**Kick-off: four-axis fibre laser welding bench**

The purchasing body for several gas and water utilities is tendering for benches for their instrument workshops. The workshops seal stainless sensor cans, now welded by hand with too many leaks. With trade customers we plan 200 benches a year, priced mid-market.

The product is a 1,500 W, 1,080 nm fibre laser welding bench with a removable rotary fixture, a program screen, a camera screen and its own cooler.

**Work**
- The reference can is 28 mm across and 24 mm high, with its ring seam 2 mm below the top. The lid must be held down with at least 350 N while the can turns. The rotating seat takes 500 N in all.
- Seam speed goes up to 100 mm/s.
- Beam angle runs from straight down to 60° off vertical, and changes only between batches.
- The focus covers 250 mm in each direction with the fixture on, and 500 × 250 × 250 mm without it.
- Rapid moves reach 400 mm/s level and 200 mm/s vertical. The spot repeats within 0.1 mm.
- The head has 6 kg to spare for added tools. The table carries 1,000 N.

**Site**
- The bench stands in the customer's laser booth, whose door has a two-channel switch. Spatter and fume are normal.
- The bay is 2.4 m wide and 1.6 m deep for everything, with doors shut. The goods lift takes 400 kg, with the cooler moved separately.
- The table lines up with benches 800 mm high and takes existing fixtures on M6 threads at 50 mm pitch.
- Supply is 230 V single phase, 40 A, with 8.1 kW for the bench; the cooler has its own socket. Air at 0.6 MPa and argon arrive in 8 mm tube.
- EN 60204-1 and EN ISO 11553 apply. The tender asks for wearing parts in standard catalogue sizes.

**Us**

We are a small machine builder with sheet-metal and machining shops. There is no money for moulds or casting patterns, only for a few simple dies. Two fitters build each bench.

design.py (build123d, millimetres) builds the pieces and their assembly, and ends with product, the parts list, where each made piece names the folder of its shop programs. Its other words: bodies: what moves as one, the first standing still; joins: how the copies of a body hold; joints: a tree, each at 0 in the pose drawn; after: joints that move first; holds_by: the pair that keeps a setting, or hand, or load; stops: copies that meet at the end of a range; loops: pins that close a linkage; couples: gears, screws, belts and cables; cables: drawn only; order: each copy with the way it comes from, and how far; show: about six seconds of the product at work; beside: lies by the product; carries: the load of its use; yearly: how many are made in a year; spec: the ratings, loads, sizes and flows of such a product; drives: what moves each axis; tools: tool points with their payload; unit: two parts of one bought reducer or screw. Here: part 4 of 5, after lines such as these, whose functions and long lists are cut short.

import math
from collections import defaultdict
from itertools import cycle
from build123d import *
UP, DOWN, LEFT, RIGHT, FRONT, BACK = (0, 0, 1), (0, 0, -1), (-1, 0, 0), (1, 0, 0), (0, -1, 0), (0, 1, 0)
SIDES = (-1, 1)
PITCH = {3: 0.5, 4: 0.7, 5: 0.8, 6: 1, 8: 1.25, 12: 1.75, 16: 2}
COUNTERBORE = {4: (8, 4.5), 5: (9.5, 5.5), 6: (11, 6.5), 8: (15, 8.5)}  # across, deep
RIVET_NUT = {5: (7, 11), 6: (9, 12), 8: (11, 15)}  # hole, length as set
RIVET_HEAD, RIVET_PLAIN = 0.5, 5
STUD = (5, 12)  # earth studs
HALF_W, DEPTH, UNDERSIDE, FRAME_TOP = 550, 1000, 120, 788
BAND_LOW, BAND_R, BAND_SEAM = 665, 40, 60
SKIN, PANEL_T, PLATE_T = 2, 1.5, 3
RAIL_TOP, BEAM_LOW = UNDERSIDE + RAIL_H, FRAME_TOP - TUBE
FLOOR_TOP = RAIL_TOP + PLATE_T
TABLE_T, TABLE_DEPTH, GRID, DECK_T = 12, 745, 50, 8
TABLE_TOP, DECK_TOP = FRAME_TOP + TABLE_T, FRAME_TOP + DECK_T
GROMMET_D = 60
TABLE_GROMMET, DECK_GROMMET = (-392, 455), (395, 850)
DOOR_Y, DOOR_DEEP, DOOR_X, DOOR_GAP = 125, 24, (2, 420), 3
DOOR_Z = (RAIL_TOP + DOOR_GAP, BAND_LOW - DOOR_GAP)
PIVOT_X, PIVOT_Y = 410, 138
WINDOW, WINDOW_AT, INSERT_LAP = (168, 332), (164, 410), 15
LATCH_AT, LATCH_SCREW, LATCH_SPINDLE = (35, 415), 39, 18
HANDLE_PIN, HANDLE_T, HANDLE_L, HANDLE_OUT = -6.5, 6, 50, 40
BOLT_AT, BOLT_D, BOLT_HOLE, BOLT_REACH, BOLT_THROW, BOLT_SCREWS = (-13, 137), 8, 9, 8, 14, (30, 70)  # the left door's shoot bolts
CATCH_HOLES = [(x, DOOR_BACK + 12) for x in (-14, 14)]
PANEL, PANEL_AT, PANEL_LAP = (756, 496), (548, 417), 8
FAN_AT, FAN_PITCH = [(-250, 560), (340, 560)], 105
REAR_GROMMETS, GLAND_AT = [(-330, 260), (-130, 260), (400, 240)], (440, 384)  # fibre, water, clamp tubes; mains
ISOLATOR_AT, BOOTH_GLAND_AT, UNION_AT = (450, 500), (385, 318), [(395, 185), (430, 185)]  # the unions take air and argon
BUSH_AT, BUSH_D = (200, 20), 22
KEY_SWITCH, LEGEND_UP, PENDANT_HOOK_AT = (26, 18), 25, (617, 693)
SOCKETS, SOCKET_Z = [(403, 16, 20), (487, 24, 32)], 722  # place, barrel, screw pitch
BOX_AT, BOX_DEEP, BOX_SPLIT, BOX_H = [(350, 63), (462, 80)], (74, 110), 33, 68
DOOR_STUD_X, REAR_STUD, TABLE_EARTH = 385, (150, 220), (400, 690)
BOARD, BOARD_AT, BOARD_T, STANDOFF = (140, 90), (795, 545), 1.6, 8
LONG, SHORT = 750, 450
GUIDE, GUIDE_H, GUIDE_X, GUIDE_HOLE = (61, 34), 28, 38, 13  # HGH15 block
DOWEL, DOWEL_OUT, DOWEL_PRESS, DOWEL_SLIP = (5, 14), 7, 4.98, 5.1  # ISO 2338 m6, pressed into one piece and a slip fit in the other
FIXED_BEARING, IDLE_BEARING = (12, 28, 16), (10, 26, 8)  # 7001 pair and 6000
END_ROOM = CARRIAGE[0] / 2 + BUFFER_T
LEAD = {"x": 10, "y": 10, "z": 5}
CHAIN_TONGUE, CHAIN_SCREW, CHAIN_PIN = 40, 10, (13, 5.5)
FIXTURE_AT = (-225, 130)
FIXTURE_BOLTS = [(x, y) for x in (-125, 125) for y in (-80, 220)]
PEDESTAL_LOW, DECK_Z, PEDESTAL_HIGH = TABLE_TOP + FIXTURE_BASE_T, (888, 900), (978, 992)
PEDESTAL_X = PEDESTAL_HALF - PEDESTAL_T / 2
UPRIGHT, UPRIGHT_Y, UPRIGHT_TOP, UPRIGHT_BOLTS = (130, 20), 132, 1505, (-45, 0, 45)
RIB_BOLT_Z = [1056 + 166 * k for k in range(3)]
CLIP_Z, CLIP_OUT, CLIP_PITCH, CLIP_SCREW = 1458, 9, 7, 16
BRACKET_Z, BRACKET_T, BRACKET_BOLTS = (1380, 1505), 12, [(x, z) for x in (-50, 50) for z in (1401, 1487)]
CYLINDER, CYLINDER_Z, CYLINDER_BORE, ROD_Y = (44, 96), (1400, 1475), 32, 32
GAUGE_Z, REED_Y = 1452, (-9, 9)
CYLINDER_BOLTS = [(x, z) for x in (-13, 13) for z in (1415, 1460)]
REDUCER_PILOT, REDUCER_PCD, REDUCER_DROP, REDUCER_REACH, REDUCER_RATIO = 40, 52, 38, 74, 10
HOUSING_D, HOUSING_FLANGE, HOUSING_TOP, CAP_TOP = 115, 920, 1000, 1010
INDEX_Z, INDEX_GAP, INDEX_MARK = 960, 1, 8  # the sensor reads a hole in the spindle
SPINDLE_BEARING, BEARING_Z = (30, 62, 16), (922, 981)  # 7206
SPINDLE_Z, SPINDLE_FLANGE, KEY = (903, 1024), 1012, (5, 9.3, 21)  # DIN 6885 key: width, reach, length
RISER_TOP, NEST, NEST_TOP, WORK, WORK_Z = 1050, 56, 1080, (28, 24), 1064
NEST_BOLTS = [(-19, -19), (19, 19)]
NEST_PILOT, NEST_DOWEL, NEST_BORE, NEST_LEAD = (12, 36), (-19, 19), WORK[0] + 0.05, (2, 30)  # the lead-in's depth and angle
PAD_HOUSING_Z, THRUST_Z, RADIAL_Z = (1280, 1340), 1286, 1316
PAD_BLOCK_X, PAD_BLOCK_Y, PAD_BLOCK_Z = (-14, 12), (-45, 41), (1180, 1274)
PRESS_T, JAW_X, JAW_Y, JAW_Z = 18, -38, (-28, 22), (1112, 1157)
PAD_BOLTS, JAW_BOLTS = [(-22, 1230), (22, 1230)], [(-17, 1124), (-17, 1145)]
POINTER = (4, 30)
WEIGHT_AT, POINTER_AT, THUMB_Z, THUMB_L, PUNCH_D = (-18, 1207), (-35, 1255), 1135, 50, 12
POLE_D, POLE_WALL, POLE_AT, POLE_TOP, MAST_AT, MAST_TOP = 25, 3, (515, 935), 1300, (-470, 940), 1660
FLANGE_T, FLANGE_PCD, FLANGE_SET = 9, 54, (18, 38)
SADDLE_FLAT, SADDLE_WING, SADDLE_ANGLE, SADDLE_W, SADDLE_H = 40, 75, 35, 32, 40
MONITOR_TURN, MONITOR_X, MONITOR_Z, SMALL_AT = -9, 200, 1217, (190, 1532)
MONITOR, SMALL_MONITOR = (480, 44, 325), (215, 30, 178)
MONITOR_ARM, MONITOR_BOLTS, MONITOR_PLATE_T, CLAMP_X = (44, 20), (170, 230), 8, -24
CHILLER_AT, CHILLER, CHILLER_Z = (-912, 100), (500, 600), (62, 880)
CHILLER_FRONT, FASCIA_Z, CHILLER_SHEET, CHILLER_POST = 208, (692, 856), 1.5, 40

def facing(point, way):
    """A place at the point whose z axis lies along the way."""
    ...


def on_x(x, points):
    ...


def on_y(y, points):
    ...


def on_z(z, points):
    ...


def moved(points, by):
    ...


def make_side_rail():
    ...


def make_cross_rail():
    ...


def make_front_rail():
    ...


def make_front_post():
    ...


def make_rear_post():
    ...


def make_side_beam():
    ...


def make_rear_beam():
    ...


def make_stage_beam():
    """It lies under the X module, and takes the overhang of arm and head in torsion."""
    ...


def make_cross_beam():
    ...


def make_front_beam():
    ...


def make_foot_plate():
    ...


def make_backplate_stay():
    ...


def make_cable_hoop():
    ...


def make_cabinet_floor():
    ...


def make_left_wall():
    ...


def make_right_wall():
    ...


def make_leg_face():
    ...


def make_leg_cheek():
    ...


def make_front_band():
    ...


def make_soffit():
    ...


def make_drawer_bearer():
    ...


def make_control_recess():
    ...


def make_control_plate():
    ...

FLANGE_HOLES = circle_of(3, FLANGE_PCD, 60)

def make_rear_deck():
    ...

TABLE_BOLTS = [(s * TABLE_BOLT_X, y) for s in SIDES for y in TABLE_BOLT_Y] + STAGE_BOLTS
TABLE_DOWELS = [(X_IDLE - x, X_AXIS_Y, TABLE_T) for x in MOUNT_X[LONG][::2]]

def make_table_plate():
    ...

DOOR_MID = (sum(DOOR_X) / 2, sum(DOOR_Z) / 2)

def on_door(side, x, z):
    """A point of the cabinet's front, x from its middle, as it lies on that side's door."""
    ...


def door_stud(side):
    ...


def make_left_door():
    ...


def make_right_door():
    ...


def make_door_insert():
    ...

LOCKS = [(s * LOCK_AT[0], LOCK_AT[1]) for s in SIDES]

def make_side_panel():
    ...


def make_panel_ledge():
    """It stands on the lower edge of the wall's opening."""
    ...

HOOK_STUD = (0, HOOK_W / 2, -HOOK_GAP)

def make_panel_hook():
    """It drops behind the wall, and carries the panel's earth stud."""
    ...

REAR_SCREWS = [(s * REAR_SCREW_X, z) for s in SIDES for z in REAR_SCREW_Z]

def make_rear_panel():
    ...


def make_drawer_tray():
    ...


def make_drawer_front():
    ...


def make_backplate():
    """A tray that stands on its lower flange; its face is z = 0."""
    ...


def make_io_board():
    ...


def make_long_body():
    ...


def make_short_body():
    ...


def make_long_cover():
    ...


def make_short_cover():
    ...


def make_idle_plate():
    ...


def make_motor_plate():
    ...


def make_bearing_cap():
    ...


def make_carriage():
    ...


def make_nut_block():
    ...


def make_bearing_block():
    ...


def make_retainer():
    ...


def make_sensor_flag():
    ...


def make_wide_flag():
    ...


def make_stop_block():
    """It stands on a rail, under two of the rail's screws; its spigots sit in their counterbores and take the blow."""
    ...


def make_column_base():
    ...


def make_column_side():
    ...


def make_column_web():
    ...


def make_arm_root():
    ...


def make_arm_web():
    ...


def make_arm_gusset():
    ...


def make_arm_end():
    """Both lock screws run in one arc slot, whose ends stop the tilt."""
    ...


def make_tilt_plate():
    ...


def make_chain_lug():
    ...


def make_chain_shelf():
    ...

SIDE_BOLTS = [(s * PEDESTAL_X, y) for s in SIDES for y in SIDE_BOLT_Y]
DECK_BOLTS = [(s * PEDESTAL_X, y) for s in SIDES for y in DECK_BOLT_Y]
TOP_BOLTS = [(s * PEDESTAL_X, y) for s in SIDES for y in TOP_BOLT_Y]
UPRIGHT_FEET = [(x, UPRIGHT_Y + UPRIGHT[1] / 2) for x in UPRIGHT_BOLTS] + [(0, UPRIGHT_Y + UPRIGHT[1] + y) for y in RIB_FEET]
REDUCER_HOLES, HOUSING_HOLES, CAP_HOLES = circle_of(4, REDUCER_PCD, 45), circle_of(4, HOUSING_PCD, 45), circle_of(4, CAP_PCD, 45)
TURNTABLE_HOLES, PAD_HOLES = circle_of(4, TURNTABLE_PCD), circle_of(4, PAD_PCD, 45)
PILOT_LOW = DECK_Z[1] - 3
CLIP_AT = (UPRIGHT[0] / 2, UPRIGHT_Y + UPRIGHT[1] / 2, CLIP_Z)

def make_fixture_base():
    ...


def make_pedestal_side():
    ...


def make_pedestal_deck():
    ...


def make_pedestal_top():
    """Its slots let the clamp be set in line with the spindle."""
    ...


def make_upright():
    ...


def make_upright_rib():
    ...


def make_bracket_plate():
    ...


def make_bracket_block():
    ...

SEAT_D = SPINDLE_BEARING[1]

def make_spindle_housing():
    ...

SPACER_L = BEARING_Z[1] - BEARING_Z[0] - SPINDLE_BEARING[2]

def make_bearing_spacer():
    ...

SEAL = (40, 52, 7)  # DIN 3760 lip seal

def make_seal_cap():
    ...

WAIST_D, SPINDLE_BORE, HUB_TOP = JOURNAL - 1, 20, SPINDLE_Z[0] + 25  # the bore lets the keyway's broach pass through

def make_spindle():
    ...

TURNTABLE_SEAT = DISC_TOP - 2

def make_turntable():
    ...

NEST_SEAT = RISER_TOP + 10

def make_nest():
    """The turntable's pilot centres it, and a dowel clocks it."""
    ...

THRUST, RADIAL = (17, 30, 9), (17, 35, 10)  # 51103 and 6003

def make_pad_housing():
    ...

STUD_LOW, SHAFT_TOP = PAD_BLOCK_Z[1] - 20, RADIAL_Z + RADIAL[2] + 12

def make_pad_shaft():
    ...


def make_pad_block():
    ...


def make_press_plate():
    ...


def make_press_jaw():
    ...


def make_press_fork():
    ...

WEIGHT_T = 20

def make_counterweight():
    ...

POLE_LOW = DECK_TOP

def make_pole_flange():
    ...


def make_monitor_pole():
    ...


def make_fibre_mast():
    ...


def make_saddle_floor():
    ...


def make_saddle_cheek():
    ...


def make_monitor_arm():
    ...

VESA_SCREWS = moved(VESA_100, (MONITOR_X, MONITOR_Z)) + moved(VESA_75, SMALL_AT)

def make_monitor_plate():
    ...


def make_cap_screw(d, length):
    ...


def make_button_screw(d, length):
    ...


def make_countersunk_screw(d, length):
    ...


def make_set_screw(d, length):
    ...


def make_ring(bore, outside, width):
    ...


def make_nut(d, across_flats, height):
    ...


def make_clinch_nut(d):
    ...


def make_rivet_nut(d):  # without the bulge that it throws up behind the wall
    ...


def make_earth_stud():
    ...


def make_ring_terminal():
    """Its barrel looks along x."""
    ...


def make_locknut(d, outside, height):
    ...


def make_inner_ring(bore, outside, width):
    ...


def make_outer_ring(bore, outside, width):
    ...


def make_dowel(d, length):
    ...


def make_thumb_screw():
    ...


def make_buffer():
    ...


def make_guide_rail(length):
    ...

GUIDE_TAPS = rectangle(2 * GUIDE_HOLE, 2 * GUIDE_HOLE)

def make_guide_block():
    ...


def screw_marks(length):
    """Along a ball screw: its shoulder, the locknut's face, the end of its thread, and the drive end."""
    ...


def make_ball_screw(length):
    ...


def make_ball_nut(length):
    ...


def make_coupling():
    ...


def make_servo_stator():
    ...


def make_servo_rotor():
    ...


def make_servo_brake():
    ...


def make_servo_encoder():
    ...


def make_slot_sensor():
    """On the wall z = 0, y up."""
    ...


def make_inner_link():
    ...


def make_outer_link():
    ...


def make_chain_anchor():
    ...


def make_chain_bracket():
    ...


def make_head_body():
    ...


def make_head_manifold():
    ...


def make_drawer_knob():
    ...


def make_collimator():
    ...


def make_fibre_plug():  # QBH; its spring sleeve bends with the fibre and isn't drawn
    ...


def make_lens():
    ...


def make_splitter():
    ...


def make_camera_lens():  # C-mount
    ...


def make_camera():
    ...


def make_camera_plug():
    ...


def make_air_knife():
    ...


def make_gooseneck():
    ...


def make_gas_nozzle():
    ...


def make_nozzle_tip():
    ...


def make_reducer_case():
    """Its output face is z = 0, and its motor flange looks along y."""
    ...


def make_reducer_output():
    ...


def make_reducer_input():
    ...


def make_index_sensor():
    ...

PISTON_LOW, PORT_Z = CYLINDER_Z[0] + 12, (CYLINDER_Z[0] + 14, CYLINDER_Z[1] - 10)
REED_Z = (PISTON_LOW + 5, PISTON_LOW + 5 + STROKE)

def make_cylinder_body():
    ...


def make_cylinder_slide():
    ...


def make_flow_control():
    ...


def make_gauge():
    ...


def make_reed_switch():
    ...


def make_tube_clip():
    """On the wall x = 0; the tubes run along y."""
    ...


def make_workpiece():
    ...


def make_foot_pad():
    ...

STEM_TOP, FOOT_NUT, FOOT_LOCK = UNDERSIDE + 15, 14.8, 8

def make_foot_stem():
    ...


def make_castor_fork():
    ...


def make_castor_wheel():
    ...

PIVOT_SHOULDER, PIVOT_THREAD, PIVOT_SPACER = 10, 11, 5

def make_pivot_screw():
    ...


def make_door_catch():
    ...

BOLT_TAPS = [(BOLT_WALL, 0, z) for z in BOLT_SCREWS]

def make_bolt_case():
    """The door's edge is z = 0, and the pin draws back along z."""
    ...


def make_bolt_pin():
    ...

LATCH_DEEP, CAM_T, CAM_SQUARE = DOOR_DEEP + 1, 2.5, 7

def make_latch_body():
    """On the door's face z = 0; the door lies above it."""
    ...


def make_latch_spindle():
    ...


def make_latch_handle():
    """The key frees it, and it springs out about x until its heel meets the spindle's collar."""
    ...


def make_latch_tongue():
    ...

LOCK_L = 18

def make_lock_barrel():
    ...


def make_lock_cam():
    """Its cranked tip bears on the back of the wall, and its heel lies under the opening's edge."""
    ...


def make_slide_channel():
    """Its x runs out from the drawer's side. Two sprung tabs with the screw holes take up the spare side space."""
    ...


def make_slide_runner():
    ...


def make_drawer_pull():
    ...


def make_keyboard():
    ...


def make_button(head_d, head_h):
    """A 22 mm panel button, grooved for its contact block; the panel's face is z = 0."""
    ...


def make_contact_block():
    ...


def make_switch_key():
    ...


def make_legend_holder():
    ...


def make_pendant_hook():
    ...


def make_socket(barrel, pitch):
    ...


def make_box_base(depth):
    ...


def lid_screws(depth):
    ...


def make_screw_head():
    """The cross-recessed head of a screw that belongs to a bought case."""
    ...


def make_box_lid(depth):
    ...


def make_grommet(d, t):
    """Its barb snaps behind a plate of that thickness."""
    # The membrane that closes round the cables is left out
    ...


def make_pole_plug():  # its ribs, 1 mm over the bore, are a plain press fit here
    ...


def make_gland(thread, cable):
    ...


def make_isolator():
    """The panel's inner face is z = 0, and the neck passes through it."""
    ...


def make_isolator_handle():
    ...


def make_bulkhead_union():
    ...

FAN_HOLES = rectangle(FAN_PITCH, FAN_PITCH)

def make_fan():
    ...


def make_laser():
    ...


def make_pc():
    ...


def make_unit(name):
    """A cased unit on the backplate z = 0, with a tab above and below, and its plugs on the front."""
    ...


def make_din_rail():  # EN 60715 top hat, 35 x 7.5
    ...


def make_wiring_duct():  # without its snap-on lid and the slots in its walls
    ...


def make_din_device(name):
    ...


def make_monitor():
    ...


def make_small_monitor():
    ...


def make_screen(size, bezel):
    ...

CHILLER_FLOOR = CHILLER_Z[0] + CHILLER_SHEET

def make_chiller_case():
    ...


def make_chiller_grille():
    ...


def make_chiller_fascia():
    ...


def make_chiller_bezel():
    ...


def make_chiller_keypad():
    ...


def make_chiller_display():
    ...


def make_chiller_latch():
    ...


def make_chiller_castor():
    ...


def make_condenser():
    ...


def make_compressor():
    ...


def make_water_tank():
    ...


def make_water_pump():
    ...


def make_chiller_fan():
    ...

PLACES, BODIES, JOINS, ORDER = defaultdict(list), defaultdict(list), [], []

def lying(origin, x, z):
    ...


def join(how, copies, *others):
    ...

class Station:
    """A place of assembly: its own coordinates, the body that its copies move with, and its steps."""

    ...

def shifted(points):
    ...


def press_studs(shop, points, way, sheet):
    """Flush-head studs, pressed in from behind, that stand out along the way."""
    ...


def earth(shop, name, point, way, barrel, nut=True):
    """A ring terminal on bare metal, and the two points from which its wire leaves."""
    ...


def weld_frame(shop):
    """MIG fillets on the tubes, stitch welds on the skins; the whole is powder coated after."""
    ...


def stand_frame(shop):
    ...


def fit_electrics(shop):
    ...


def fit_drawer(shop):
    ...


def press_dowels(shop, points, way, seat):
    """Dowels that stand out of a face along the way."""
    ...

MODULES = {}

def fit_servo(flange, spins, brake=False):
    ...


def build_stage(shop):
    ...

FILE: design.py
def build_fixture(shop):
    pedestal = shop.aside()
    pedestal.fit("Fixture base", Pos(0, 0, TABLE_TOP))
    pedestal.fit("Pedestal side", *[Pos(s * PEDESTAL_X, 0, 0) for s in SIDES])
    pedestal.screw("Screw M5x16", on_z(TABLE_TOP + COUNTERBORE[5][1], SIDE_BOLTS), DOWN)
    shop.bring("pedestal", pedestal)
    shop.screw("Countersunk screw M6x20", on_z(PEDESTAL_LOW, FIXTURE_BOLTS))

    drive = shop.aside()
    drive.fit("Pedestal deck")
    gears = drive.within(Pos(0, 0, DECK_Z[0]))
    reducer = gears.put(gears.place("Reducer case") + gears.place("Reducer output", body="spindle")
                        + gears.place("Reducer input", lying((0, 0, -REDUCER_DROP), RIGHT, BACK), body="r rotor"), DOWN)
    drive.screw("Screw M5x12", on_z(PILOT_LOW - COUNTERBORE[5][1], REDUCER_HOLES))
    flange = gears.within(lying((0, REDUCER_REACH, -REDUCER_DROP), UP, FRONT))
    motor = fit_servo(flange, "r rotor")
    join("clamp", reducer[2:], motor[1])
    MODULES["r"] = {"motor": motor, "flange": flange}
    shop.bring("rotary drive", drive)
    shop.screw("Screw M5x16", on_z(DECK_Z[1] - COUNTERBORE[5][1], DECK_BOLTS))

    # Both bearings are pressed on by their inner rings, back to back; the housing then slips over their outer rings.
    unit = shop.aside()
    spindle = unit.fit("Spindle", body="spindle")
    sealed = unit.aside()
    cap = sealed.fit("Seal cap")
    join("press", sealed.fit("Lip seal", Pos(0, 0, CAP_TOP - SEAL[2])), *cap)
    unit.bring("seal cap", sealed, DOWN)
    for z in BEARING_Z[::-1]:
        rings = unit.put(unit.place("Spindle bearing inner", Pos(0, 0, z), body="spindle") + unit.place("Spindle bearing outer", Pos(0, 0, z)), DOWN)
        join("press", rings[:1], *spindle)
        if z == BEARING_Z[1]:
            unit.fit("Bearing spacer", Pos(0, 0, z - SPACER_L), way=DOWN)
    unit.fit("Spindle locknut", facing((0, 0, BEARING_Z[0]), DOWN), way=DOWN, body="spindle")
    unit.fit("Spindle housing", way=DOWN, travel=150)
    unit.screw("Screw M5x16", on_z(CAP_TOP - COUNTERBORE[5][1], CAP_HOLES))
    unit.fit("Index sensor", facing((0, WAIST_D / 2 + INDEX_GAP, INDEX_Z), BACK), way=BACK)
    unit.fit("Sensor nut", facing((0, HOUSING_D / 2, INDEX_Z), BACK), way=BACK)
    shop.bring("spindle", unit)
    shop.screw("Screw M6x30", on_z(HOUSING_FLANGE, HOUSING_HOLES))
    table = shop.within(body="spindle")
    disc = table.aside()
    turntable = disc.fit("Turntable")
    join("press", disc.fit("Nest pilot", Pos(0, 0, SPINDLE_Z[1])), *turntable)
    press_dowels(disc, [(*NEST_DOWEL, RISER_TOP)], UP, turntable)
    table.bring("turntable", disc)
    table.screw("Screw M5x20", on_z(TURNTABLE_SEAT, TURNTABLE_HOLES))
    nest = table.fit("Nest")
    table.screw("Screw M5x20", on_z(NEST_SEAT, NEST_BOLTS))
    join("rests", table.fit("Workpiece", Pos(0, 0, WORK_Z)), *nest)

    stand = shop.aside()
    stand.fit("Upright", Pos(0, UPRIGHT_Y, 0))
    stand.fit("Upright rib", Pos(0, UPRIGHT_Y + UPRIGHT[1], 0), way=BACK)
    stand.screw("Screw M6x25", [(0, UPRIGHT_Y + COUNTERBORE[6][1], z) for z in RIB_BOLT_Z], FRONT)
    stand.fit("Tube clip", Pos(*CLIP_AT), way=RIGHT)
    stand.screw("Button screw M4x10", moved([CLIP_AT], (3, 0, -CLIP_SCREW)), RIGHT)
    stand.fit("Pedestal top", way=DOWN)
    stand.screw("Screw M8x30", on_z(PEDESTAL_HIGH[0], UPRIGHT_FEET), DOWN)
    shop.bring("upright", stand)
    shop.screw("Screw M5x25", on_z(PEDESTAL_HIGH[1], TOP_BOLTS))

    pad = shop.aside(body="clamp")
    pad.fit("Pad housing")
    inner = pad.put(pad.place("Pad bearing inner", Pos(0, 0, RADIAL_Z), body="pad") + pad.place("Pad bearing outer", Pos(0, 0, RADIAL_Z)))[:1]
    pad.put(pad.place("Thrust shaft washer", Pos(0, 0, THRUST_Z), body="pad") + pad.place("Thrust housing washer", Pos(0, 0, THRUST_Z + THRUST[2] / 2)), DOWN)
    join("press", inner, *pad.fit("Pad shaft", way=DOWN, body="pad"))
    pad.fit("Pad locknut", Pos(0, 0, RADIAL_Z + RADIAL[2]), body="pad")

    clamp = shop.aside()
    clamp.put(clamp.place("Cylinder body") + clamp.place("Cylinder slide", body="clamp")
              + clamp.place("Flow control", *[lying((CYLINDER[0] / 2, -ROD_Y, z), DOWN, RIGHT) for z in PORT_Z])
              + clamp.place("Gauge", facing((0, -CYLINDER[1] / 2, GAUGE_Z), FRONT))
              + clamp.place("Reed switch", *[Pos(-CYLINDER[0] / 2 - 1, y, z) for y, z in zip(REED_Y, REED_Z)]))
    clamp.fit("Bracket block", Pos(0, CYLINDER[1] / 2, 0), way=BACK)
    clamp.fit("Bracket plate", Pos(0, UPRIGHT_Y, 0), way=BACK)
    clamp.screw("Screw M6x90", on_y(UPRIGHT_Y - COUNTERBORE[6][1], CYLINDER_BOLTS), BACK)
    clamp.bring("pad bearings", pad, DOWN)
    clamp.screw("Screw M4x20", on_z(PAD_HOUSING_Z[1], PAD_HOLES), DOWN, "clamp")
    tooling = clamp.within(body="pad")
    block = tooling.fit("Pad block", way=DOWN)
    join("press", tooling.fit("Pointer pin", facing((PAD_BLOCK_X[0] + 9, *POINTER_AT), LEFT), way=LEFT), *block)
    tooling.fit("Counterweight", facing((PAD_BLOCK_X[0], *WEIGHT_AT), LEFT), way=LEFT)
    tooling.screw("Screw M6x25", on_x(PAD_BLOCK_X[0] - WEIGHT_T + COUNTERBORE[6][1], [WEIGHT_AT]), LEFT)
    seat = PAD_BLOCK_X[1] + PRESS_T - COUNTERBORE[5][1]
    tooling.fit("Press plate", Pos(PAD_BLOCK_X[1], 0, 0), way=RIGHT)
    tooling.screw("Screw M5x25", on_x(seat, PAD_BOLTS), RIGHT)
    tooling.fit("Press jaw", way=LEFT)
    tooling.screw("Screw M5x25", on_x(seat, JAW_BOLTS), RIGHT)
    tooling.fit("Press fork", way=DOWN)
    tooling.fit("Thumb screw", facing((-PUNCH_D / 2 - THUMB_L, 0, THUMB_Z), LEFT), way=LEFT)
    shop.bring("clamp", clamp, FRONT)
    shop.fit("Washer M6", *[facing(p, FRONT) for p in on_y(UPRIGHT_Y - BRACKET_T, BRACKET_BOLTS)], way=FRONT, travel=30)
    shop.screw("Screw M6x30", on_y(UPRIGHT_Y - BRACKET_T - 1.6, BRACKET_BOLTS), FRONT)


MONITORS_AT = Pos(*POLE_AT, 0) * Rot(0, 0, MONITOR_TURN)


def fit_poles(shop):
    for at in (POLE_AT, MAST_AT):
        foot = shop.within(Pos(*at, POLE_LOW))
        foot.fit("Pole flange")
        foot.screw("Screw M6x16", on_z(FLANGE_T, FLANGE_HOLES))
    pole_ = shop.fit("Monitor pole", Pos(*POLE_AT, POLE_LOW))
    mast = shop.aside(Pos(*MAST_AT, 0))
    tube_ = mast.fit("Fibre mast", Pos(0, 0, POLE_LOW))
    saddle = mast.fit("Saddle floor", Pos(0, 0, MAST_TOP))
    join("weld", tube_ + mast.fit("Saddle cheek", *[Pos(0, s * (SADDLE_W + SKIN) / 2, MAST_TOP) for s in SIDES]), *saddle)
    shop.bring("mast", mast)
    for name, z in zip(("Set screw M6x12", "Set screw M6x8"), FLANGE_SET):
        shop.screw(name, [(x, y + POLE_D / 2 + 8, POLE_LOW + z) for x, y in (POLE_AT, MAST_AT)], BACK)
    hung = shop.aside(MONITORS_AT)
    half = MONITOR_ARM[0] / 2
    arm = hung.fit("Monitor arm", Pos(0, 0, MONITOR_Z))
    hung.fit("Monitor plate", Pos(0, -half, 0), way=FRONT)
    hung.screw("Screw M6x50", [(x, half, MONITOR_Z) for x in MONITOR_BOLTS], BACK)
    for case, screen, (x, z) in (("Monitor", "Screen", (MONITOR_X, MONITOR_Z)), ("Camera monitor", "Camera screen", SMALL_AT)):
        at = Pos(x, -half - MONITOR_PLATE_T, z)
        hung.put(hung.place(case, at) + hung.place(screen, at), FRONT)
    hung.screw("Button screw M4x16", on_y(-half, VESA_SCREWS), BACK)
    shop.bring("monitors", hung)
    shop.within(MONITORS_AT).screw("Screw M6x40", [(CLAMP_X, half, MONITOR_Z)], BACK)
    join("clamp", arm, *pole_)
    join("press", shop.fit("Pole plug", Pos(*POLE_AT, POLE_TOP)), *pole_)
    join("snap", shop.fit("Deck grommet", Pos(*DECK_GROMMET, DECK_TOP), travel=30), "Rear deck-1")
    for kind, at, depth in zip(("Stop box", "Start box"), BOX_AT, BOX_DEEP):
        stand = shop.within(Pos(*at, TABLE_TOP))
        parts = stand.put(stand.place(f"{kind} base") + stand.place(f"{kind} lid") + stand.place(f"{kind} button", Pos(0, 0, BOX_H))
                          + stand.place(f"{kind} screw head", *shifted(lid_screws(depth))))
        join("rests", parts[:1], "Table plate-1")


DOOR_BOLTS = {"lower bolt": UP, "upper bolt": DOWN}


def close_cabinet(shop):
    """The left door is bolted into rail and soffit from inside, and the right door's keyed latch hooks behind it."""
    for s, name in zip(SIDES, ("left", "right")):
        at = lying((s * HALF_W, *PANEL_AT), (0, s, 0), (s, 0, 0))
        panel = shop.aside(at)
        sheet = panel.fit("Side panel")
        foot = panel.within(Pos(0, PANEL_LAP - PANEL[1] / 2, 0))
        ledge = foot.fit("Panel ledge", way=DOWN)
        strip = foot.aside()
        hook = strip.fit("Panel hook")
        press_studs(strip, [HOOK_STUD], DOWN, hook)
        foot.bring(f"{name} hook", strip, DOWN)
        earth(foot, f"{name} panel", moved([HOOK_STUD], (0, 0, -PANEL_T))[0], DOWN, BACK)
        join("weld", sheet + hook, *ledge)  # spot welds
        panel.fit("Lock barrel", *shifted(on_z(PANEL_T, LOCKS)))
        panel.fit("Lock nut", *shifted(on_z(-4, LOCKS)), way=DOWN)
        wall = shop.within(at)
        wall.bring(f"{name} panel", panel, path=[(0, 14, 0), (0, 0, 60)])
        from_rear = [(0, 0, -80), (s * DEPTH, 0, 0)]
        wall.put(wall.place("Lock cam", *shifted(on_z(PANEL_T - LOCK_L, LOCKS))), path=from_rear)
        wall.put(wall.place("Button screw M5x10", *[facing(p, DOWN) for p in on_z(PANEL_T - LOCK_L - CAM_T, LOCKS)]), path=from_rear)
    join("glue", shop.fit("Pendant hook", lying((HALF_W, *PENDANT_HOOK_AT), BACK, RIGHT), way=RIGHT), "Right wall-1")
    shop.fit("Door catch", Pos(0, 0, FLOOR_TOP), way=FRONT, travel=200)
    shop.screw("Screw M4x20", on_z(FLOOR_TOP + 14, CATCH_HOLES))
    for s, name in zip(SIDES, ("left", "right")):
        leaf = shop.aside(lying((s * DOOR_MID[0], DOOR_Y, DOOR_MID[1]), LEFT, BACK), f"{name} door")
        sheet = leaf.fit(f"{name.capitalize()} door")
        join("glue", leaf.fit("Door insert", Pos(*on_door(s, *WINDOW_AT), PANEL_T)), *sheet)  # acrylic tape, without its thickness
        press_studs(leaf, [door_stud(s)], BACK, sheet)
        earth(leaf, f"{name} door", moved([door_stud(s)], (0, PANEL_T, 0))[0], BACK, (s, 0, 0))
        if s > 0:
            latch = leaf.within(Pos(*on_door(s, *LATCH_AT), 0))
            latch.put(latch.place("Latch body") + latch.place("Latch spindle", Pos(0, LATCH_SPINDLE, 0), body="latch")
                      + latch.place("Latch handle", Pos(0, LATCH_SPINDLE, HANDLE_PIN), body="handle"), DOWN)
            latch.screw("Button screw M4x6", [(0, k * LATCH_SCREW, PANEL_T) for k in SIDES])
        shop.fit("Door washer", Pos(s * PIVOT_X, PIVOT_Y, RAIL_TOP), travel=20)
        shop.bring(f"{name} door", leaf, FRONT)
        shop.put(shop.place("Pivot spacer", Pos(s * PIVOT_X, PIVOT_Y, DOOR_Z[0] + PANEL_T)), path=[(0, 0, 220), (0, DEPTH, 0)])
        for z, way in ((RAIL_TOP, 1), (BAND_LOW, -1)):
            shop.put(shop.place("Pivot screw", facing((s * PIVOT_X, PIVOT_Y, z), (0, 0, way))), path=[(0, 0, 220 * way), (0, DEPTH, 0)])
        if s < 0:
            for (bolt_name, way), z in zip(DOOR_BOLTS.items(), DOOR_Z):
                edge = shop.within(lying((*BOLT_AT, z), RIGHT, way), "left door")
                shop.put(edge.place("Bolt case") + edge.place("Bolt pin", body=bolt_name), path=[(0, 0, 45 * way[2]), (-20, 0, 0), (0, 30, 0), (120, 0, 0), (0, -300, 0)])
                edge.screw("Button screw M4x6", moved(BOLT_TAPS, (PANEL_T, 0, 0)), RIGHT)
    tongue = shop.within(latch.at * Pos(0, LATCH_SPINDLE, LATCH_DEEP), "latch")
    tongue.fit("Latch tongue", travel=30)
    tongue.screw("Button screw M5x10", [(0, 0, CAM_T)])
    rear = shop.aside(Pos(0, DEPTH, 0))
    sheet = rear.fit("Rear panel")
    rear.fit("Fan", *[lying(p, RIGHT, FRONT) for p in on_y(0, FAN_AT)], way=FRONT)
    rear.screw("Button screw M4x10", [p for at in FAN_AT for p in on_y(PANEL_T, moved(FAN_HOLES, at))], BACK)
    join("snap", rear.fit("Panel grommet", *[facing(p, BACK) for p in on_y(PANEL_T, REAR_GROMMETS)], way=BACK), *sheet)
    for gland, nut, (x, z) in (("Mains gland", "Gland nut", GLAND_AT), ("Booth gland", "Booth gland nut", BOOTH_GLAND_AT)):
        rear.fit(gland, facing((x, PANEL_T, z), BACK), way=BACK)
        rear.fit(nut, facing((x, 0, z), FRONT), way=FRONT)
    rear.fit("Isolator", *[lying(p, LEFT, BACK) for p in on_y(0, [ISOLATOR_AT])], way=FRONT)
    rear.fit("Isolator handle", *[lying(p, RIGHT, BACK) for p in on_y(PANEL_T, [ISOLATOR_AT])], way=BACK)
    rear.fit("Bulkhead union", *[facing(p, BACK) for p in on_y(PANEL_T, UNION_AT)], way=BACK)
    rear.fit("Union nut", *[facing(p, FRONT) for p in on_y(0, UNION_AT)], way=FRONT)
    press_studs(rear, on_y(PANEL_T, [REAR_STUD]), FRONT, sheet)
    earth(rear, "rear", on_y(0, [REAR_STUD])[0], FRONT, RIGHT)
    shop.bring("rear panel", rear, BACK)
    shop.screw("Button screw M5x12", on_y(DEPTH + PANEL_T, REAR_SCREWS), BACK)


def stand_chiller(shop):
    panel = Pos(0, CHILLER_SHEET, sum(FASCIA_Z) / 2)
    parts = shop.place("Chiller case") + shop.place("Chiller grille") + shop.place("Chiller fascia")
    parts += shop.place("Chiller bezel", panel) + shop.place("Chiller keypad", panel) + shop.place("Chiller display", *[panel * Pos(0, 0, z) for z in (26, -8)])
    parts += shop.place("Chiller latch", *[Pos(s * 178, CHILLER_SHEET, 625) for s in SIDES])
    parts += shop.place("Chiller screw head", *[facing((s * (CHILLER[0] / 2 + 4), y, CHILLER_Z[1] - 14), (s, 0, 0)) for s in SIDES for y in (70, CHILLER[1] - 70)])
    parts += shop.place("Chiller castor", *[Pos(s * 190, y, 0) for s in SIDES for y in (50, CHILLER[1] - 50)])
    parts += shop.place("Condenser") + shop.place("Compressor", Pos(-130, 200, CHILLER_FLOOR)) + shop.place("Water tank", Pos(110, 400, CHILLER_FLOOR))
    parts += shop.place("Water pump", Pos(-130, 450, CHILLER_FLOOR)) + shop.place("Chiller fan", facing((0, CHILLER[1] - CHILLER_SHEET, 622), FRONT))
    return shop.put(parts, LEFT)


SHOP = Station()
weld_frame(SHOP)
stand_frame(SHOP)
fit_electrics(SHOP)
fit_drawer(SHOP)
TABLE = SHOP.aside(Pos(0, 0, FRAME_TOP))
press_dowels(TABLE, TABLE_DOWELS, UP, TABLE.fit("Table plate"))
earth(TABLE, "table", (*TABLE_EARTH, 0), DOWN, LEFT, nut=False)
SHOP.bring("table", TABLE)
SHOP.screw("Countersunk screw M8x25", on_z(TABLE_TOP, TABLE_BOLTS))  # the shims that bring it flat on the weldment are left out
join("snap", SHOP.fit("Table grommet", Pos(*TABLE_GROMMET, TABLE_TOP)), "Table plate-1")
build_stage(SHOP)
build_fixture(SHOP.within(Pos(*FIXTURE_AT, 0)))
fit_poles(SHOP)
close_cabinet(SHOP)
CHILLER_PARTS = stand_chiller(SHOP.within(Pos(*CHILLER_AT, 0)))


def copies(name, piece):
    return [place * piece for place in PLACES[name]]


if __name__ == "__main__":
    assembly = Compound(children=[
        *copies("Front rail", make_front_rail()),  # Front rail
        *copies("Side rail", make_side_rail()),  # Side rail
        *copies("Cross rail", make_cross_rail()),  # Cross rail
        *copies("Cabinet floor", make_cabinet_floor()),  # Cabinet floor
        *copies("Clinch nut M6", make_clinch_nut(6)),  # Clinch nut M6
        *copies("Clinch nut M5", make_clinch_nut(5)),  # Clinch nut M5
        *copies("Clinch nut M4", make_clinch_nut(4)),  # Clinch nut M4
        *copies("Earth stud", make_earth_stud()),  # Earth stud
        *copies("Foot plate", make_foot_plate()),  # Foot plate
        *copies("Nut M16", make_nut(16, 24, FOOT_NUT)),  # Nut M16
        *copies("Front post", make_front_post()),  # Front post
        *copies("Rear post", make_rear_post()),  # Rear post
        *copies("Rear beam", make_rear_beam()),  # Rear beam
        *copies("Side beam", make_side_beam()),  # Side beam
        *copies("Stage beam", make_stage_beam()),  # Stage beam
        *copies("Cross beam", make_cross_beam()),  # Cross beam
        *copies("Front beam", make_front_beam()),  # Front beam
        *copies("Backplate stay", make_backplate_stay()),  # Backplate stay
        *copies("Cable hoop", make_cable_hoop()),  # Cable hoop
        *copies("Soffit", make_soffit()),  # Soffit
        *copies("Drawer bearer", make_drawer_bearer()),  # Drawer bearer
        *copies("Leg face", make_leg_face()),  # Leg face
        *copies("Leg cheek", make_leg_cheek()),  # Leg cheek
        *copies("Left wall", make_left_wall()),  # Left wall
        *copies("Right wall", make_right_wall()),  # Right wall
        *copies("Clinch nut M3", make_clinch_nut(3)),  # Clinch nut M3
        *copies("Control recess", make_control_recess()),  # Control recess
        *copies("Front band", make_front_band()),  # Front band
        *copies("Rear deck", make_rear_deck()),  # Rear deck
        *copies("Rivet nut M8", make_rivet_nut(8)),  # Rivet nut M8
        *copies("Rivet nut M5", make_rivet_nut(5)),  # Rivet nut M5
        *copies("Rivet nut M6", make_rivet_nut(6)),  # Rivet nut M6
        *copies("Castor fork", make_castor_fork()),  # Castor fork
        *copies("Castor wheel", make_castor_wheel()),  # Castor wheel
        *copies("Foot pad", make_foot_pad()),  # Foot pad
        *copies("Foot stem", make_foot_stem()),  # Foot stem
        *copies("Thin nut M16", make_nut(16, 24, FOOT_LOCK)),  # Thin nut M16
        *copies("Ring terminal", make_ring_terminal()),  # Ring terminal
        *copies("Nut M5", make_nut(5, 8, 4.7)),  # Nut M5
        *copies("Backplate", make_backplate()),  # Backplate
        *copies("Standoff", make_ring(3, 4.2, STANDOFF)),  # Standoff
        *copies("IO board", make_io_board()),  # IO board
        *copies("DIN rail", make_din_rail()),  # DIN rail
        *copies("Wiring duct", make_wiring_duct()),  # Wiring duct
        *copies("Terminal row", make_din_device("Terminal row")),  # Terminal row
        *copies("12 V supply", make_din_device("12 V supply")),  # 12 V supply
        *copies("24 V supply", make_din_device("24 V supply")),  # 24 V supply
        *copies("Safety relay", make_din_device("Safety relay")),  # Safety relay
        *copies("Contactor", make_din_device("Contactor")),  # Contactor
        *copies("Breaker", make_din_device("Breaker")),  # Breaker
        *copies("Main switch", make_din_device("Main switch")),  # Main switch
        *copies("Servo drive", make_unit("Servo drive")),  # Servo drive
        *copies("Motion controller", make_unit("Motion controller")),  # Motion controller
        *copies("Mains filter", make_unit("Mains filter")),  # Mains filter
        *copies("Air regulator", make_unit("Air regulator")),  # Air regulator
        *copies("Dump valve", make_unit("Dump valve")),  # Dump valve
        *copies("Clamp valve", make_unit("Clamp valve")),  # Clamp valve
        *copies("Gas valve", make_unit("Gas valve")),  # Gas valve
        *copies("PC", make_pc()),  # PC
        *copies("Laser source", make_laser()),  # Laser source
        *copies("Control plate", make_control_plate()),  # Control plate
        *copies("Stop button", make_button(40, 28)),  # Stop button
        *copies("Button nut", make_nut(22, 26, 5)),  # Button nut
        *copies("Key switch", make_button(*KEY_SWITCH)),  # Key switch
        *copies("Off button", make_button(28, 20)),  # Off button
        *copies("On button", make_button(28, 20)),  # On button
        *copies("Stop button contacts", make_contact_block()),  # Stop button contacts
        *copies("Key switch contacts", make_contact_block()),  # Key switch contacts
        *copies("Off button contacts", make_contact_block()),  # Off button contacts
        *copies("On button contacts", make_contact_block()),  # On button contacts
        *copies("Switch key", make_switch_key()),  # Switch key
        *copies("Legend holder", make_legend_holder()),  # Legend holder
        *copies("Pedal socket", make_socket(*SOCKETS[0][1:])),  # Pedal socket
        *copies("Pendant socket", make_socket(*SOCKETS[1][1:])),  # Pendant socket
        *copies("Pendant hook", make_pendant_hook()),  # Pendant hook
        *copies("Slide channel", make_slide_channel()),  # Slide channel
        *copies("Slide runner", make_slide_runner()),  # Slide runner
        *copies("Drawer tray", make_drawer_tray()),  # Drawer tray
        *copies("Drawer front", make_drawer_front()),  # Drawer front
        *copies("Drawer pull", make_drawer_pull()),  # Drawer pull
        *copies("Drawer bush", make_grommet(BUSH_D, PANEL_T)),  # Drawer bush
        *copies("Keyboard", make_keyboard()),  # Keyboard
        *copies("Table plate", make_table_plate()),  # Table plate
        *copies("Dowel", make_dowel(*DOWEL)),  # Dowel
        *copies("Table grommet", make_grommet(GROMMET_D, TABLE_T)),  # Table grommet
        *copies("Long body", make_long_body()),  # Long body
        *copies("Long rail", make_guide_rail(LONG)),  # Long rail
        *copies("Guide block", make_guide_block()),  # Guide block
        *copies("X ball screw", make_ball_screw(LONG)),  # X ball screw
        *copies("X ball nut", make_ball_nut(57)),  # X ball nut
        *copies("Nut block", make_nut_block()),  # Nut block
        *copies("Bearing block", make_bearing_block()),  # Bearing block
        *copies("Fixed bearing inner", make_inner_ring(*FIXED_BEARING)),  # Fixed bearing inner
        *copies("Fixed bearing outer", make_outer_ring(*FIXED_BEARING)),  # Fixed bearing outer
        *copies("Retainer", make_retainer()),  # Retainer
        *copies("Screw locknut", make_locknut(12, 21, 7.6)),  # Screw locknut
        *copies("Idle bearing inner", make_inner_ring(*IDLE_BEARING)),  # Idle bearing inner
        *copies("Idle bearing outer", make_outer_ring(*IDLE_BEARING)),  # Idle bearing outer
        *copies("Carriage", make_carriage()),  # Carriage
        *copies("Sensor flag", make_sensor_flag()),  # Sensor flag
        *copies("Wide flag", make_wide_flag()),  # Wide flag
        *copies("Stop block", make_stop_block()),  # Stop block
        *copies("Idle plate", make_idle_plate()),  # Idle plate
        *copies("Buffer", make_buffer()),  # Buffer
        *copies("Bearing cap", make_bearing_cap()),  # Bearing cap
        *copies("Motor plate", make_motor_plate()),  # Motor plate
        *copies("Coupling", make_coupling()),  # Coupling
        *copies("Servo stator", make_servo_stator()),  # Servo stator
        *copies("Servo rotor", make_servo_rotor()),  # Servo rotor
        *copies("Servo encoder", make_servo_encoder()),  # Servo encoder
        *copies("Slot sensor", make_slot_sensor()),  # Slot sensor
        *copies("Long cover", make_long_cover()),  # Long cover
        *copies("Short body", make_short_body()),  # Short body
        *copies("Short rail", make_guide_rail(SHORT)),  # Short rail
        *copies("Y ball screw", make_ball_screw(SHORT)),  # Y ball screw
        *copies("Y ball nut", make_ball_nut(57)),  # Y ball nut
        *copies("Short cover", make_short_cover()),  # Short cover
        *copies("Chain shelf", make_chain_shelf()),  # Chain shelf
        *copies("Chain anchor", make_chain_anchor()),  # Chain anchor
        *copies("Chain bracket", make_chain_bracket()),  # Chain bracket
        *copies("Inner link", make_inner_link()),  # Inner link
        *copies("Outer link", make_outer_link()),  # Outer link
        *copies("Chain pin", make_dowel(*CHAIN_PIN)),  # Chain pin
        *copies("Column base", make_column_base()),  # Column base
        *copies("Column side", make_column_side()),  # Column side
        *copies("Column web", make_column_web()),  # Column web
        *copies("Chain lug", make_chain_lug()),  # Chain lug
        *copies("Z ball screw", make_ball_screw(SHORT)),  # Z ball screw
        *copies("Z ball nut", make_ball_nut(50)),  # Z ball nut
        *copies("Brake servo stator", make_servo_stator()),  # Brake servo stator
        *copies("Brake servo rotor", make_servo_rotor()),  # Brake servo rotor
        *copies("Brake servo encoder", make_servo_encoder()),  # Brake servo encoder
        *copies("Servo brake", make_servo_brake()),  # Servo brake
        *copies("Arm web", make_arm_web()),  # Arm web
        *copies("Arm gusset", make_arm_gusset()),  # Arm gusset
        *copies("Arm root", make_arm_root()),  # Arm root
        *copies("Arm end", make_arm_end()),  # Arm end
        *copies("Head body", make_head_body()),  # Head body
        *copies("Head manifold", make_head_manifold()),  # Head manifold
        *copies("Collimator", make_collimator()),  # Collimator
        *copies("Fibre plug", make_fibre_plug()),  # Fibre plug
        *copies("Air knife", make_air_knife()),  # Air knife
        *copies("Head lens", make_lens()),  # Head lens
        *copies("Beam splitter", make_splitter()),  # Beam splitter
        *copies("Drawer knob", make_drawer_knob()),  # Drawer knob
        *copies("Camera lens", make_camera_lens()),  # Camera lens
        *copies("Camera", make_camera()),  # Camera
        *copies("Camera plug", make_camera_plug()),  # Camera plug
        *copies("Tilt plate", make_tilt_plate()),  # Tilt plate
        *copies("Washer M8", make_ring(8.4, 16, 1.6)),  # Washer M8
        *copies("Gooseneck", make_gooseneck()),  # Gooseneck
        *copies("Gas nozzle", make_gas_nozzle()),  # Gas nozzle
        *copies("Nozzle tip", make_nozzle_tip()),  # Nozzle tip
        *copies("Fixture base", make_fixture_base()),  # Fixture base
        *copies("Pedestal side", make_pedestal_side()),  # Pedestal side
        *copies("Pedestal deck", make_pedestal_deck()),  # Pedestal deck
        *copies("Reducer case", make_reducer_case()),  # Reducer case
        *copies("Reducer output", make_reducer_output()),  # Reducer output
        *copies("Reducer input", make_reducer_input()),  # Reducer input
        *copies("Spindle housing", make_spindle_housing()),  # Spindle housing
        *copies("Spindle bearing inner", make_inner_ring(*SPINDLE_BEARING)),  # Spindle bearing inner
        *copies("Spindle bearing outer", make_outer_ring(*SPINDLE_BEARING)),  # Spindle bearing outer
        *copies("Bearing spacer", make_bearing_spacer()),  # Bearing spacer
        *copies("Seal cap", make_seal_cap()),  # Seal cap
        *copies("Lip seal", make_ring(*SEAL)),  # Lip seal
        *copies("Spindle", make_spindle()),  # Spindle
        *copies("Spindle locknut", make_locknut(30, 44, 10.9)),  # Spindle locknut
        *copies("Index sensor", make_index_sensor()),  # Index sensor
        *copies("Sensor nut", make_nut(8, 13, 4)),  # Sensor nut
        *copies("Turntable", make_turntable()),  # Turntable
        *copies("Nest pilot", make_dowel(*NEST_PILOT)),  # Nest pilot
        *copies("Nest", make_nest()),  # Nest
        *copies("Workpiece", make_workpiece()),  # Workpiece
        *copies("Pedestal top", make_pedestal_top()),  # Pedestal top
        *copies("Upright", make_upright()),  # Upright
        *copies("Upright rib", make_upright_rib()),  # Upright rib
        *copies("Tube clip", make_tube_clip()),  # Tube clip
        *copies("Pad housing", make_pad_housing()),  # Pad housing
        *copies("Pad bearing inner", make_inner_ring(*RADIAL)),  # Pad bearing inner
        *copies("Pad bearing outer", make_outer_ring(*RADIAL)),  # Pad bearing outer
        *copies("Thrust shaft washer", make_ring(THRUST[0], THRUST[1] - 0.4, THRUST[2] / 2)),  # Thrust shaft washer
        *copies("Thrust housing washer", make_ring(THRUST[0] + 0.4, THRUST[1], THRUST[2] / 2)),  # Thrust housing washer
        *copies("Pad shaft", make_pad_shaft()),  # Pad shaft
        *copies("Pad locknut", make_locknut(17, 28, 8.7)),  # Pad locknut
        *copies("Cylinder body", make_cylinder_body()),  # Cylinder body
        *copies("Cylinder slide", make_cylinder_slide()),  # Cylinder slide
        *copies("Flow control", make_flow_control()),  # Flow control
        *copies("Gauge", make_gauge()),  # Gauge
        *copies("Reed switch", make_reed_switch()),  # Reed switch
        *copies("Bracket block", make_bracket_block()),  # Bracket block
        *copies("Bracket plate", make_bracket_plate()),  # Bracket plate
        *copies("Pad block", make_pad_block()),  # Pad block
        *copies("Pointer pin", make_dowel(*POINTER)),  # Pointer pin
        *copies("Counterweight", make_counterweight()),  # Counterweight
        *copies("Press plate", make_press_plate()),  # Press plate
        *copies("Press jaw", make_press_jaw()),  # Press jaw
        *copies("Press fork", make_press_fork()),  # Press fork
        *copies("Thumb screw", make_thumb_screw()),  # Thumb screw
        *copies("Washer M6", make_ring(6.4, 12, 1.6)),  # Washer M6
        *copies("Pole flange", make_pole_flange()),  # Pole flange
        *copies("Monitor pole", make_monitor_pole()),  # Monitor pole
        *copies("Fibre mast", make_fibre_mast()),  # Fibre mast
        *copies("Saddle floor", make_saddle_floor()),  # Saddle floor
        *copies("Saddle cheek", make_saddle_cheek()),  # Saddle cheek
        *copies("Monitor arm", make_monitor_arm()),  # Monitor arm
        *copies("Monitor plate", make_monitor_plate()),  # Monitor plate
        *copies("Monitor", make_monitor()),  # Monitor
        *copies("Screen", make_screen(MONITOR, 16)),  # Screen
        *copies("Camera monitor", make_small_monitor()),  # Camera monitor
        *copies("Camera screen", make_screen(SMALL_MONITOR, 15)),  # Camera screen
        *copies("Pole plug", make_pole_plug()),  # Pole plug
        *copies("Deck grommet", make_grommet(GROMMET_D, DECK_T)),  # Deck grommet
        *copies("Stop box base", make_box_base(BOX_DEEP[0])),  # Stop box base
        *copies("Stop box lid", make_box_lid(BOX_DEEP[0])),  # Stop box lid
        *copies("Stop box button", make_button(40, 30)),  # Stop box button
        *copies("Stop box screw head", make_screw_head()),  # Stop box screw head

        *copies("Start box base", make_box_base(BOX_DEEP[1])),  # Start box base
        *copies("Start box lid", make_box_lid(BOX_DEEP[1])),  # Start box lid
        *copies("Start box button", make_button(38, 34)),  # Start box button
        *copies("Start box screw head", make_screw_head()),  # Start box screw head
        *copies("Side panel", make_side_panel()),  # Side panel
        *copies("Panel ledge", make_panel_ledge()),  # Panel ledge
        *copies("Panel hook", make_panel_hook()),  # Panel hook
        *copies("Lock barrel", make_lock_barrel()),  # Lock barrel
        *copies("Lock nut", make_nut(19, 22, 4)),  # Lock nut
        *copies("Lock cam", make_lock_cam()),  # Lock cam
        *copies("Door catch", make_door_catch()),  # Door catch
        *copies("Left door", make_left_door()),  # Left door
        *copies("Door insert", make_door_insert()),  # Door insert
        *copies("Door washer", make_ring(8.2, 16, DOOR_GAP)),  # Door washer
        *copies("Pivot spacer", make_ring(8.2, 13, PIVOT_SPACER)),  # Pivot spacer
        *copies("Pivot screw", make_pivot_screw()),  # Pivot screw
        *copies("Bolt case", make_bolt_case()),  # Bolt case
        *copies("Bolt pin", make_bolt_pin()),  # Bolt pin
        *copies("Right door", make_right_door()),  # Right door
        *copies("Latch body", make_latch_body()),  # Latch body
        *copies("Latch spindle", make_latch_spindle()),  # Latch spindle
        *copies("Latch handle", make_latch_handle()),  # Latch handle
        *copies("Latch tongue", make_latch_tongue()),  # Latch tongue
        *copies("Rear panel", make_rear_panel()),  # Rear panel
        *copies("Fan", make_fan()),  # Fan
        *copies("Panel grommet", make_grommet(GROMMET_D, PANEL_T)),  # Panel grommet
        *copies("Mains gland", make_gland(25, 16)),  # Mains gland
        *copies("Gland nut", make_nut(25, 30, 6)),  # Gland nut
        *copies("Booth gland", make_gland(16, 5)),  # Booth gland
        *copies("Booth gland nut", make_nut(16, 22, 5)),  # Booth gland nut
        *copies("Isolator", make_isolator()),  # Isolator
        *copies("Isolator handle", make_isolator_handle()),  # Isolator handle
        *copies("Bulkhead union", make_bulkhead_union()),  # Bulkhead union
        *copies("Union nut", make_nut(16, 19, 4)),  # Union nut
        *copies("Chiller case", make_chiller_case()),  # Chiller case
        *copies("Chiller grille", make_chiller_grille()),  # Chiller grille
        *copies("Chiller fascia", make_chiller_fascia()),  # Chiller fascia
        *copies("Chiller bezel", make_chiller_bezel()),  # Chiller bezel
        *copies("Chiller keypad", make_chiller_keypad()),  # Chiller keypad
        *copies("Chiller display", make_chiller_display()),  # Chiller display
        *copies("Chiller latch", make_chiller_latch()),  # Chiller latch
        *copies("Chiller screw head", make_screw_head()),  # Chiller screw head
        *copies("Chiller castor", make_chiller_castor()),  # Chiller castor
        *copies("Condenser", make_condenser()),  # Condenser
        *copies("Compressor", make_compressor()),  # Compressor
        *copies("Water tank", make_water_tank()),  # Water tank
        *copies("Water pump", make_water_pump()),  # Water pump
        *copies("Chiller fan", make_chiller_fan()),  # Chiller fan
        *copies("Button screw M3x6", make_button_screw(3, 6)),  # Button screw M3x6
        *copies("Button screw M3x8", make_button_screw(3, 8)),  # Button screw M3x8
        *copies("Button screw M4x10", make_button_screw(4, 10)),  # Button screw M4x10
        *copies("Button screw M4x16", make_button_screw(4, 16)),  # Button screw M4x16
        *copies("Button screw M4x6", make_button_screw(4, 6)),  # Button screw M4x6
        *copies("Button screw M4x8", make_button_screw(4, 8)),  # Button screw M4x8
        *copies("Button screw M5x10", make_button_screw(5, 10)),  # Button screw M5x10
        *copies("Button screw M5x12", make_button_screw(5, 12)),  # Button screw M5x12
        *copies("Countersunk screw M4x8", make_countersunk_screw(4, 8)),  # Countersunk screw M4x8
        *copies("Countersunk screw M6x20", make_countersunk_screw(6, 20)),  # Countersunk screw M6x20
        *copies("Countersunk screw M8x25", make_countersunk_screw(8, 25)),  # Countersunk screw M8x25
        *copies("Screw M3x6", make_cap_screw(3, 6)),  # Screw M3x6
        *copies("Screw M4x12", make_cap_screw(4, 12)),  # Screw M4x12
        *copies("Screw M4x16", make_cap_screw(4, 16)),  # Screw M4x16
        *copies("Screw M4x20", make_cap_screw(4, 20)),  # Screw M4x20
        *copies("Screw M4x25", make_cap_screw(4, 25)),  # Screw M4x25
        *copies("Screw M4x40", make_cap_screw(4, 40)),  # Screw M4x40
        *copies("Screw M4x6", make_cap_screw(4, 6)),  # Screw M4x6
        *copies("Screw M4x8", make_cap_screw(4, 8)),  # Screw M4x8
        *copies("Screw M5x10", make_cap_screw(5, 10)),  # Screw M5x10
        *copies("Screw M5x12", make_cap_screw(5, 12)),  # Screw M5x12
        *copies("Screw M5x16", make_cap_screw(5, 16)),  # Screw M5x16
        *copies("Screw M5x20", make_cap_screw(5, 20)),  # Screw M5x20
        *copies("Screw M5x25", make_cap_screw(5, 25)),  # Screw M5x25
        *copies("Screw M5x8", make_cap_screw(5, 8)),  # Screw M5x8
        *copies("Screw M6x10", make_cap_screw(6, 10)),  # Screw M6x10
        *copies("Screw M6x12", make_cap_screw(6, 12)),  # Screw M6x12
        *copies("Screw M6x16", make_cap_screw(6, 16)),  # Screw M6x16
        *copies("Screw M6x25", make_cap_screw(6, 25)),  # Screw M6x25
        *copies("Screw M6x30", make_cap_screw(6, 30)),  # Screw M6x30
        *copies("Screw M6x40", make_cap_screw(6, 40)),  # Screw M6x40
        *copies("Screw M6x50", make_cap_screw(6, 50)),  # Screw M6x50
        *copies("Screw M6x90", make_cap_screw(6, 90)),  # Screw M6x90
        *copies("Screw M8x20", make_cap_screw(8, 20)),  # Screw M8x20
        *copies("Screw M8x30", make_cap_screw(8, 30)),  # Screw M8x30
        *copies("Set screw M6x12", make_set_screw(6, 12)),  # Set screw M6x12
        *copies("Set screw M6x8", make_set_screw(6, 8)),  # Set screw M6x8
        *copies("Tilt screw M8x25", make_cap_screw(8, 25)),  # Tilt screw M8x25
    ])


def made(material, finish, *names, **words):
    return {name: {"folder": name.lower().replace(" ", "_"), "material": material, "finish": finish, **words} for name in names}


def bought(what, *parts, material="steel"):
    """One bought unit; each of its parts is (name, finish, grams) and, if it has any, its threads."""
    return {name: {"bought": what, "finish": finish, "material": material, "grams": grams, **({"threads": threads[0]} if threads else {})}
            for name, finish, grams, *threads in parts}


def threads(d, points, way, length, pitch=None, male=False):
    return [{"male": male, "d": d, "pitch": pitch or PITCH[d], "from": list(p), "to": list(moved([p], [length * v for v in way])[0])} for p in points]


def bolt(d, z, length, pitch=None):
    return threads(d, [(0, 0, z)], UP, length, pitch, True)


def bore(d, z, length, pitch=None):
    return threads(d, [(0, 0, z)], UP, length, pitch)


STANDARDS = {"Screw": "ISO4762", "Tilt screw": "ISO4762", "Button screw": "ISO7380", "Countersunk screw": "ISO10642", "Set screw": "ISO4026", "Washer": "ISO7089", "Nut": "ISO4032",
             "Thin nut": "ISO4035", "Clinch nut": "CLINCH"}
GREY, WHITE, BLACK, SILVER, DARK = "#3b3c40 paint", "#e4e5e8 paint", "#1c1c1e paint", "aluminium", "black plastic"
TUBE_STEEL, SHEET_STEEL, ALLOY, PROFILE = "mild steel S235", "steel DC01", "aluminium 6061-T6", "aluminium 6063-T6"
SERVO_NAME = "AC servo motor 400 W 230 V 2.8 A, 1.27 N m, 3000 rpm, 60 mm flange, 17-bit encoder"
CHILLER_NAME, CHILLER_GREY = "water chiller for a 1500 W fibre laser, 230 V 1900 W, two loops, flow alarm", "#cfcdc8 paint"
BUTTON_THREAD = bolt(22, -12, 12, 1)

PIECES = {
    **made(TUBE_STEEL, GREY, "Front rail", "Side rail", "Cross rail", "Front post", "Rear post", "Rear beam", "Side beam", "Stage beam", "Cross beam", "Front beam",
           "Cabinet floor", "Soffit", "Drawer bearer", "Rear deck", "Foot plate", "Backplate stay", "Cable hoop"),
    **made(SHEET_STEEL, GREY, "Leg face", "Leg cheek", "Left wall", "Right wall", "Control recess", "Front band"),
    **made(SHEET_STEEL, WHITE, "Left door", "Right door", "Side panel", "Panel ledge", "Panel hook", "Rear panel", "Drawer tray", "Drawer front", "Control plate",
           "Saddle floor", "Saddle cheek", "Chain shelf"),
    **made(TUBE_STEEL, WHITE, "Fibre mast", "Monitor plate"),
    **made(SHEET_STEEL, BLACK, "Chain lug", "Sensor flag", "Wide flag"),
    **made("galvanised steel DX51D", "zinc steel", "Backplate"),
    **made("stainless steel 304", "stainless steel", "Monitor pole"),
    **made("acrylic", "#94713f plastic", "Door insert"),
    **made("FR4", "green plastic", "IO board"),
    **made(PROFILE, SILVER, "Long body", "Short body", "Long cover", "Short cover"),
    **made(ALLOY, SILVER, "Table plate", "Idle plate", "Motor plate", "Bearing cap", "Carriage", "Nut block", "Bearing block", "Retainer", "Stop block",
           "Fixture base", "Pedestal side", "Pedestal deck", "Pedestal top", "Upright", "Upright rib", "Bracket plate", "Bracket block", "Bearing spacer",
           "Seal cap", "Turntable", "Nest", "Pad housing", "Press plate", "Press jaw", "Pole flange", "Monitor arm"),
    **made(ALLOY, SILVER, "Pad block", threads=bore(12, STUD_LOW - 2, 18)),
    **made(ALLOY, SILVER, "Spindle housing", threads=threads(8, [(0, SEAT_D / 2, INDEX_Z)], BACK, (HOUSING_D - SEAT_D) / 2, 1)),
    **made(ALLOY, "black anodised", "Column base", "Column side", "Column web", "Arm root", "Arm web", "Arm gusset", "Arm end", "Tilt plate"),
    **made("steel C45", "steel", "Spindle"),
    **made("stainless steel 303", "stainless steel", "Pad shaft", threads=bolt(12, STUD_LOW, 16)),
    **made("stainless steel 303", "stainless steel", "Press fork", "Counterweight"),

    **{name: {"bought": f"{STANDARDS[kind]} {size}"} for name in PLACES for kind, _, size in [name.rpartition(" ")] if kind in STANDARDS and size[0] == "M"},
    "Standoff": {"bought": f"STANDOFF M3x{STANDOFF}"},
    "Dowel": {"bought": f"ISO2338 {DOWEL[0]}x{DOWEL[1]}"},
    "Earth stud": {"bought": f"STUD M{STUD[0]}x{STUD[1]}"},
    **bought("ring terminal M5, toothed", ("Ring terminal", "zinc steel", 2), material="copper"),
    **{name: part for d, (_, length) in RIVET_NUT.items() for name, part in bought(
        f"blind rivet nut M{d}, small head, knurled", (f"Rivet nut M{d}", "zinc steel", d - 3, bore(d, -length, length - RIVET_PLAIN))).items()},
    **bought(f"hardened dowel pin ISO 8734 {POINTER[0]} x {POINTER[1]}", ("Pointer pin", "steel", 3), material="steel 100Cr6"),
    **bought(f"hardened dowel pin ISO 8734 {NEST_PILOT[0]} x {NEST_PILOT[1]}", ("Nest pilot", "steel", 32), material="steel 100Cr6"),
    **{f"Idle bearing {ring}": {"bought": "BEARING 6000"} for ring in ("inner", "outer")},
    **{f"Pad bearing {ring}": {"bought": "BEARING 6003"} for ring in ("inner", "outer")},
    **bought("angular contact ball bearing pair 7001 DB, 12 x 28 x 16", ("Fixed bearing inner", "steel", 14), ("Fixed bearing outer", "steel", 30)),
    **bought("angular contact ball bearing 7206, 30 x 62 x 16", ("Spindle bearing inner", "steel", 70), ("Spindle bearing outer", "steel", 125)),
    **bought("thrust ball bearing 51103, 17 x 30 x 9", ("Thrust shaft washer", "steel", 13), ("Thrust housing washer", "steel", 12)),
    **bought("self-locking slotted nut GUK M12 x 1", ("Screw locknut", "zinc steel", 10, bore(12, 0, 7.6, 1))),
    **bought("self-locking slotted nut GUK M17 x 1", ("Pad locknut", "zinc steel", 19, bore(17, 0, 8.7, 1))),
    **bought("self-locking slotted nut GUK M30 x 1.5", ("Spindle locknut", "zinc steel", 55, bore(30, 0, 10.9, 1.5))),
    **bought("lip seal DIN 3760 40 x 52 x 7 NBR", ("Lip seal", "black rubber", 12), material="rubber NBR"),
    **bought("linear guide rail HGR15 x 740", ("Long rail", "steel", 1070)),
    **bought("linear guide rail HGR15 x 440", ("Short rail", "steel", 640)),
    **bought("linear guide block HGH15CA, preloaded, with wipers", ("Guide block", "steel", 180, threads(4, on_z(GUIDE_H, GUIDE_TAPS), DOWN, 6))),
    **{name: part for axis, length in zip("XYZ", (LONG, SHORT, SHORT)) for name, part in bought(
        f"ball screw SFU16{LEAD[axis.lower()]:02} C5 for {length - 2 * END_ROOM:.0f} mm of travel, ends machined",
        (f"{axis} ball screw", "steel", round(1.4 * length), bolt(12, screw_marks(length)[1], 10, 1)), (f"{axis} ball nut", "steel", 220)).items()},
    **bought("clamp coupling, disc type, 30 x 35, bores 10 and 14", ("Coupling", SILVER, 50), material="aluminium"),
    **bought(SERVO_NAME, ("Servo stator", "#26282c paint", 850), ("Servo rotor", "steel", 350), ("Servo encoder", DARK, 100)),
    **bought(SERVO_NAME + ", 24 V spring brake 1.3 N m", ("Brake servo stator", "#26282c paint", 850), ("Brake servo rotor", "steel", 350),
             ("Brake servo encoder", DARK, 100), ("Servo brake", SILVER, 400)),
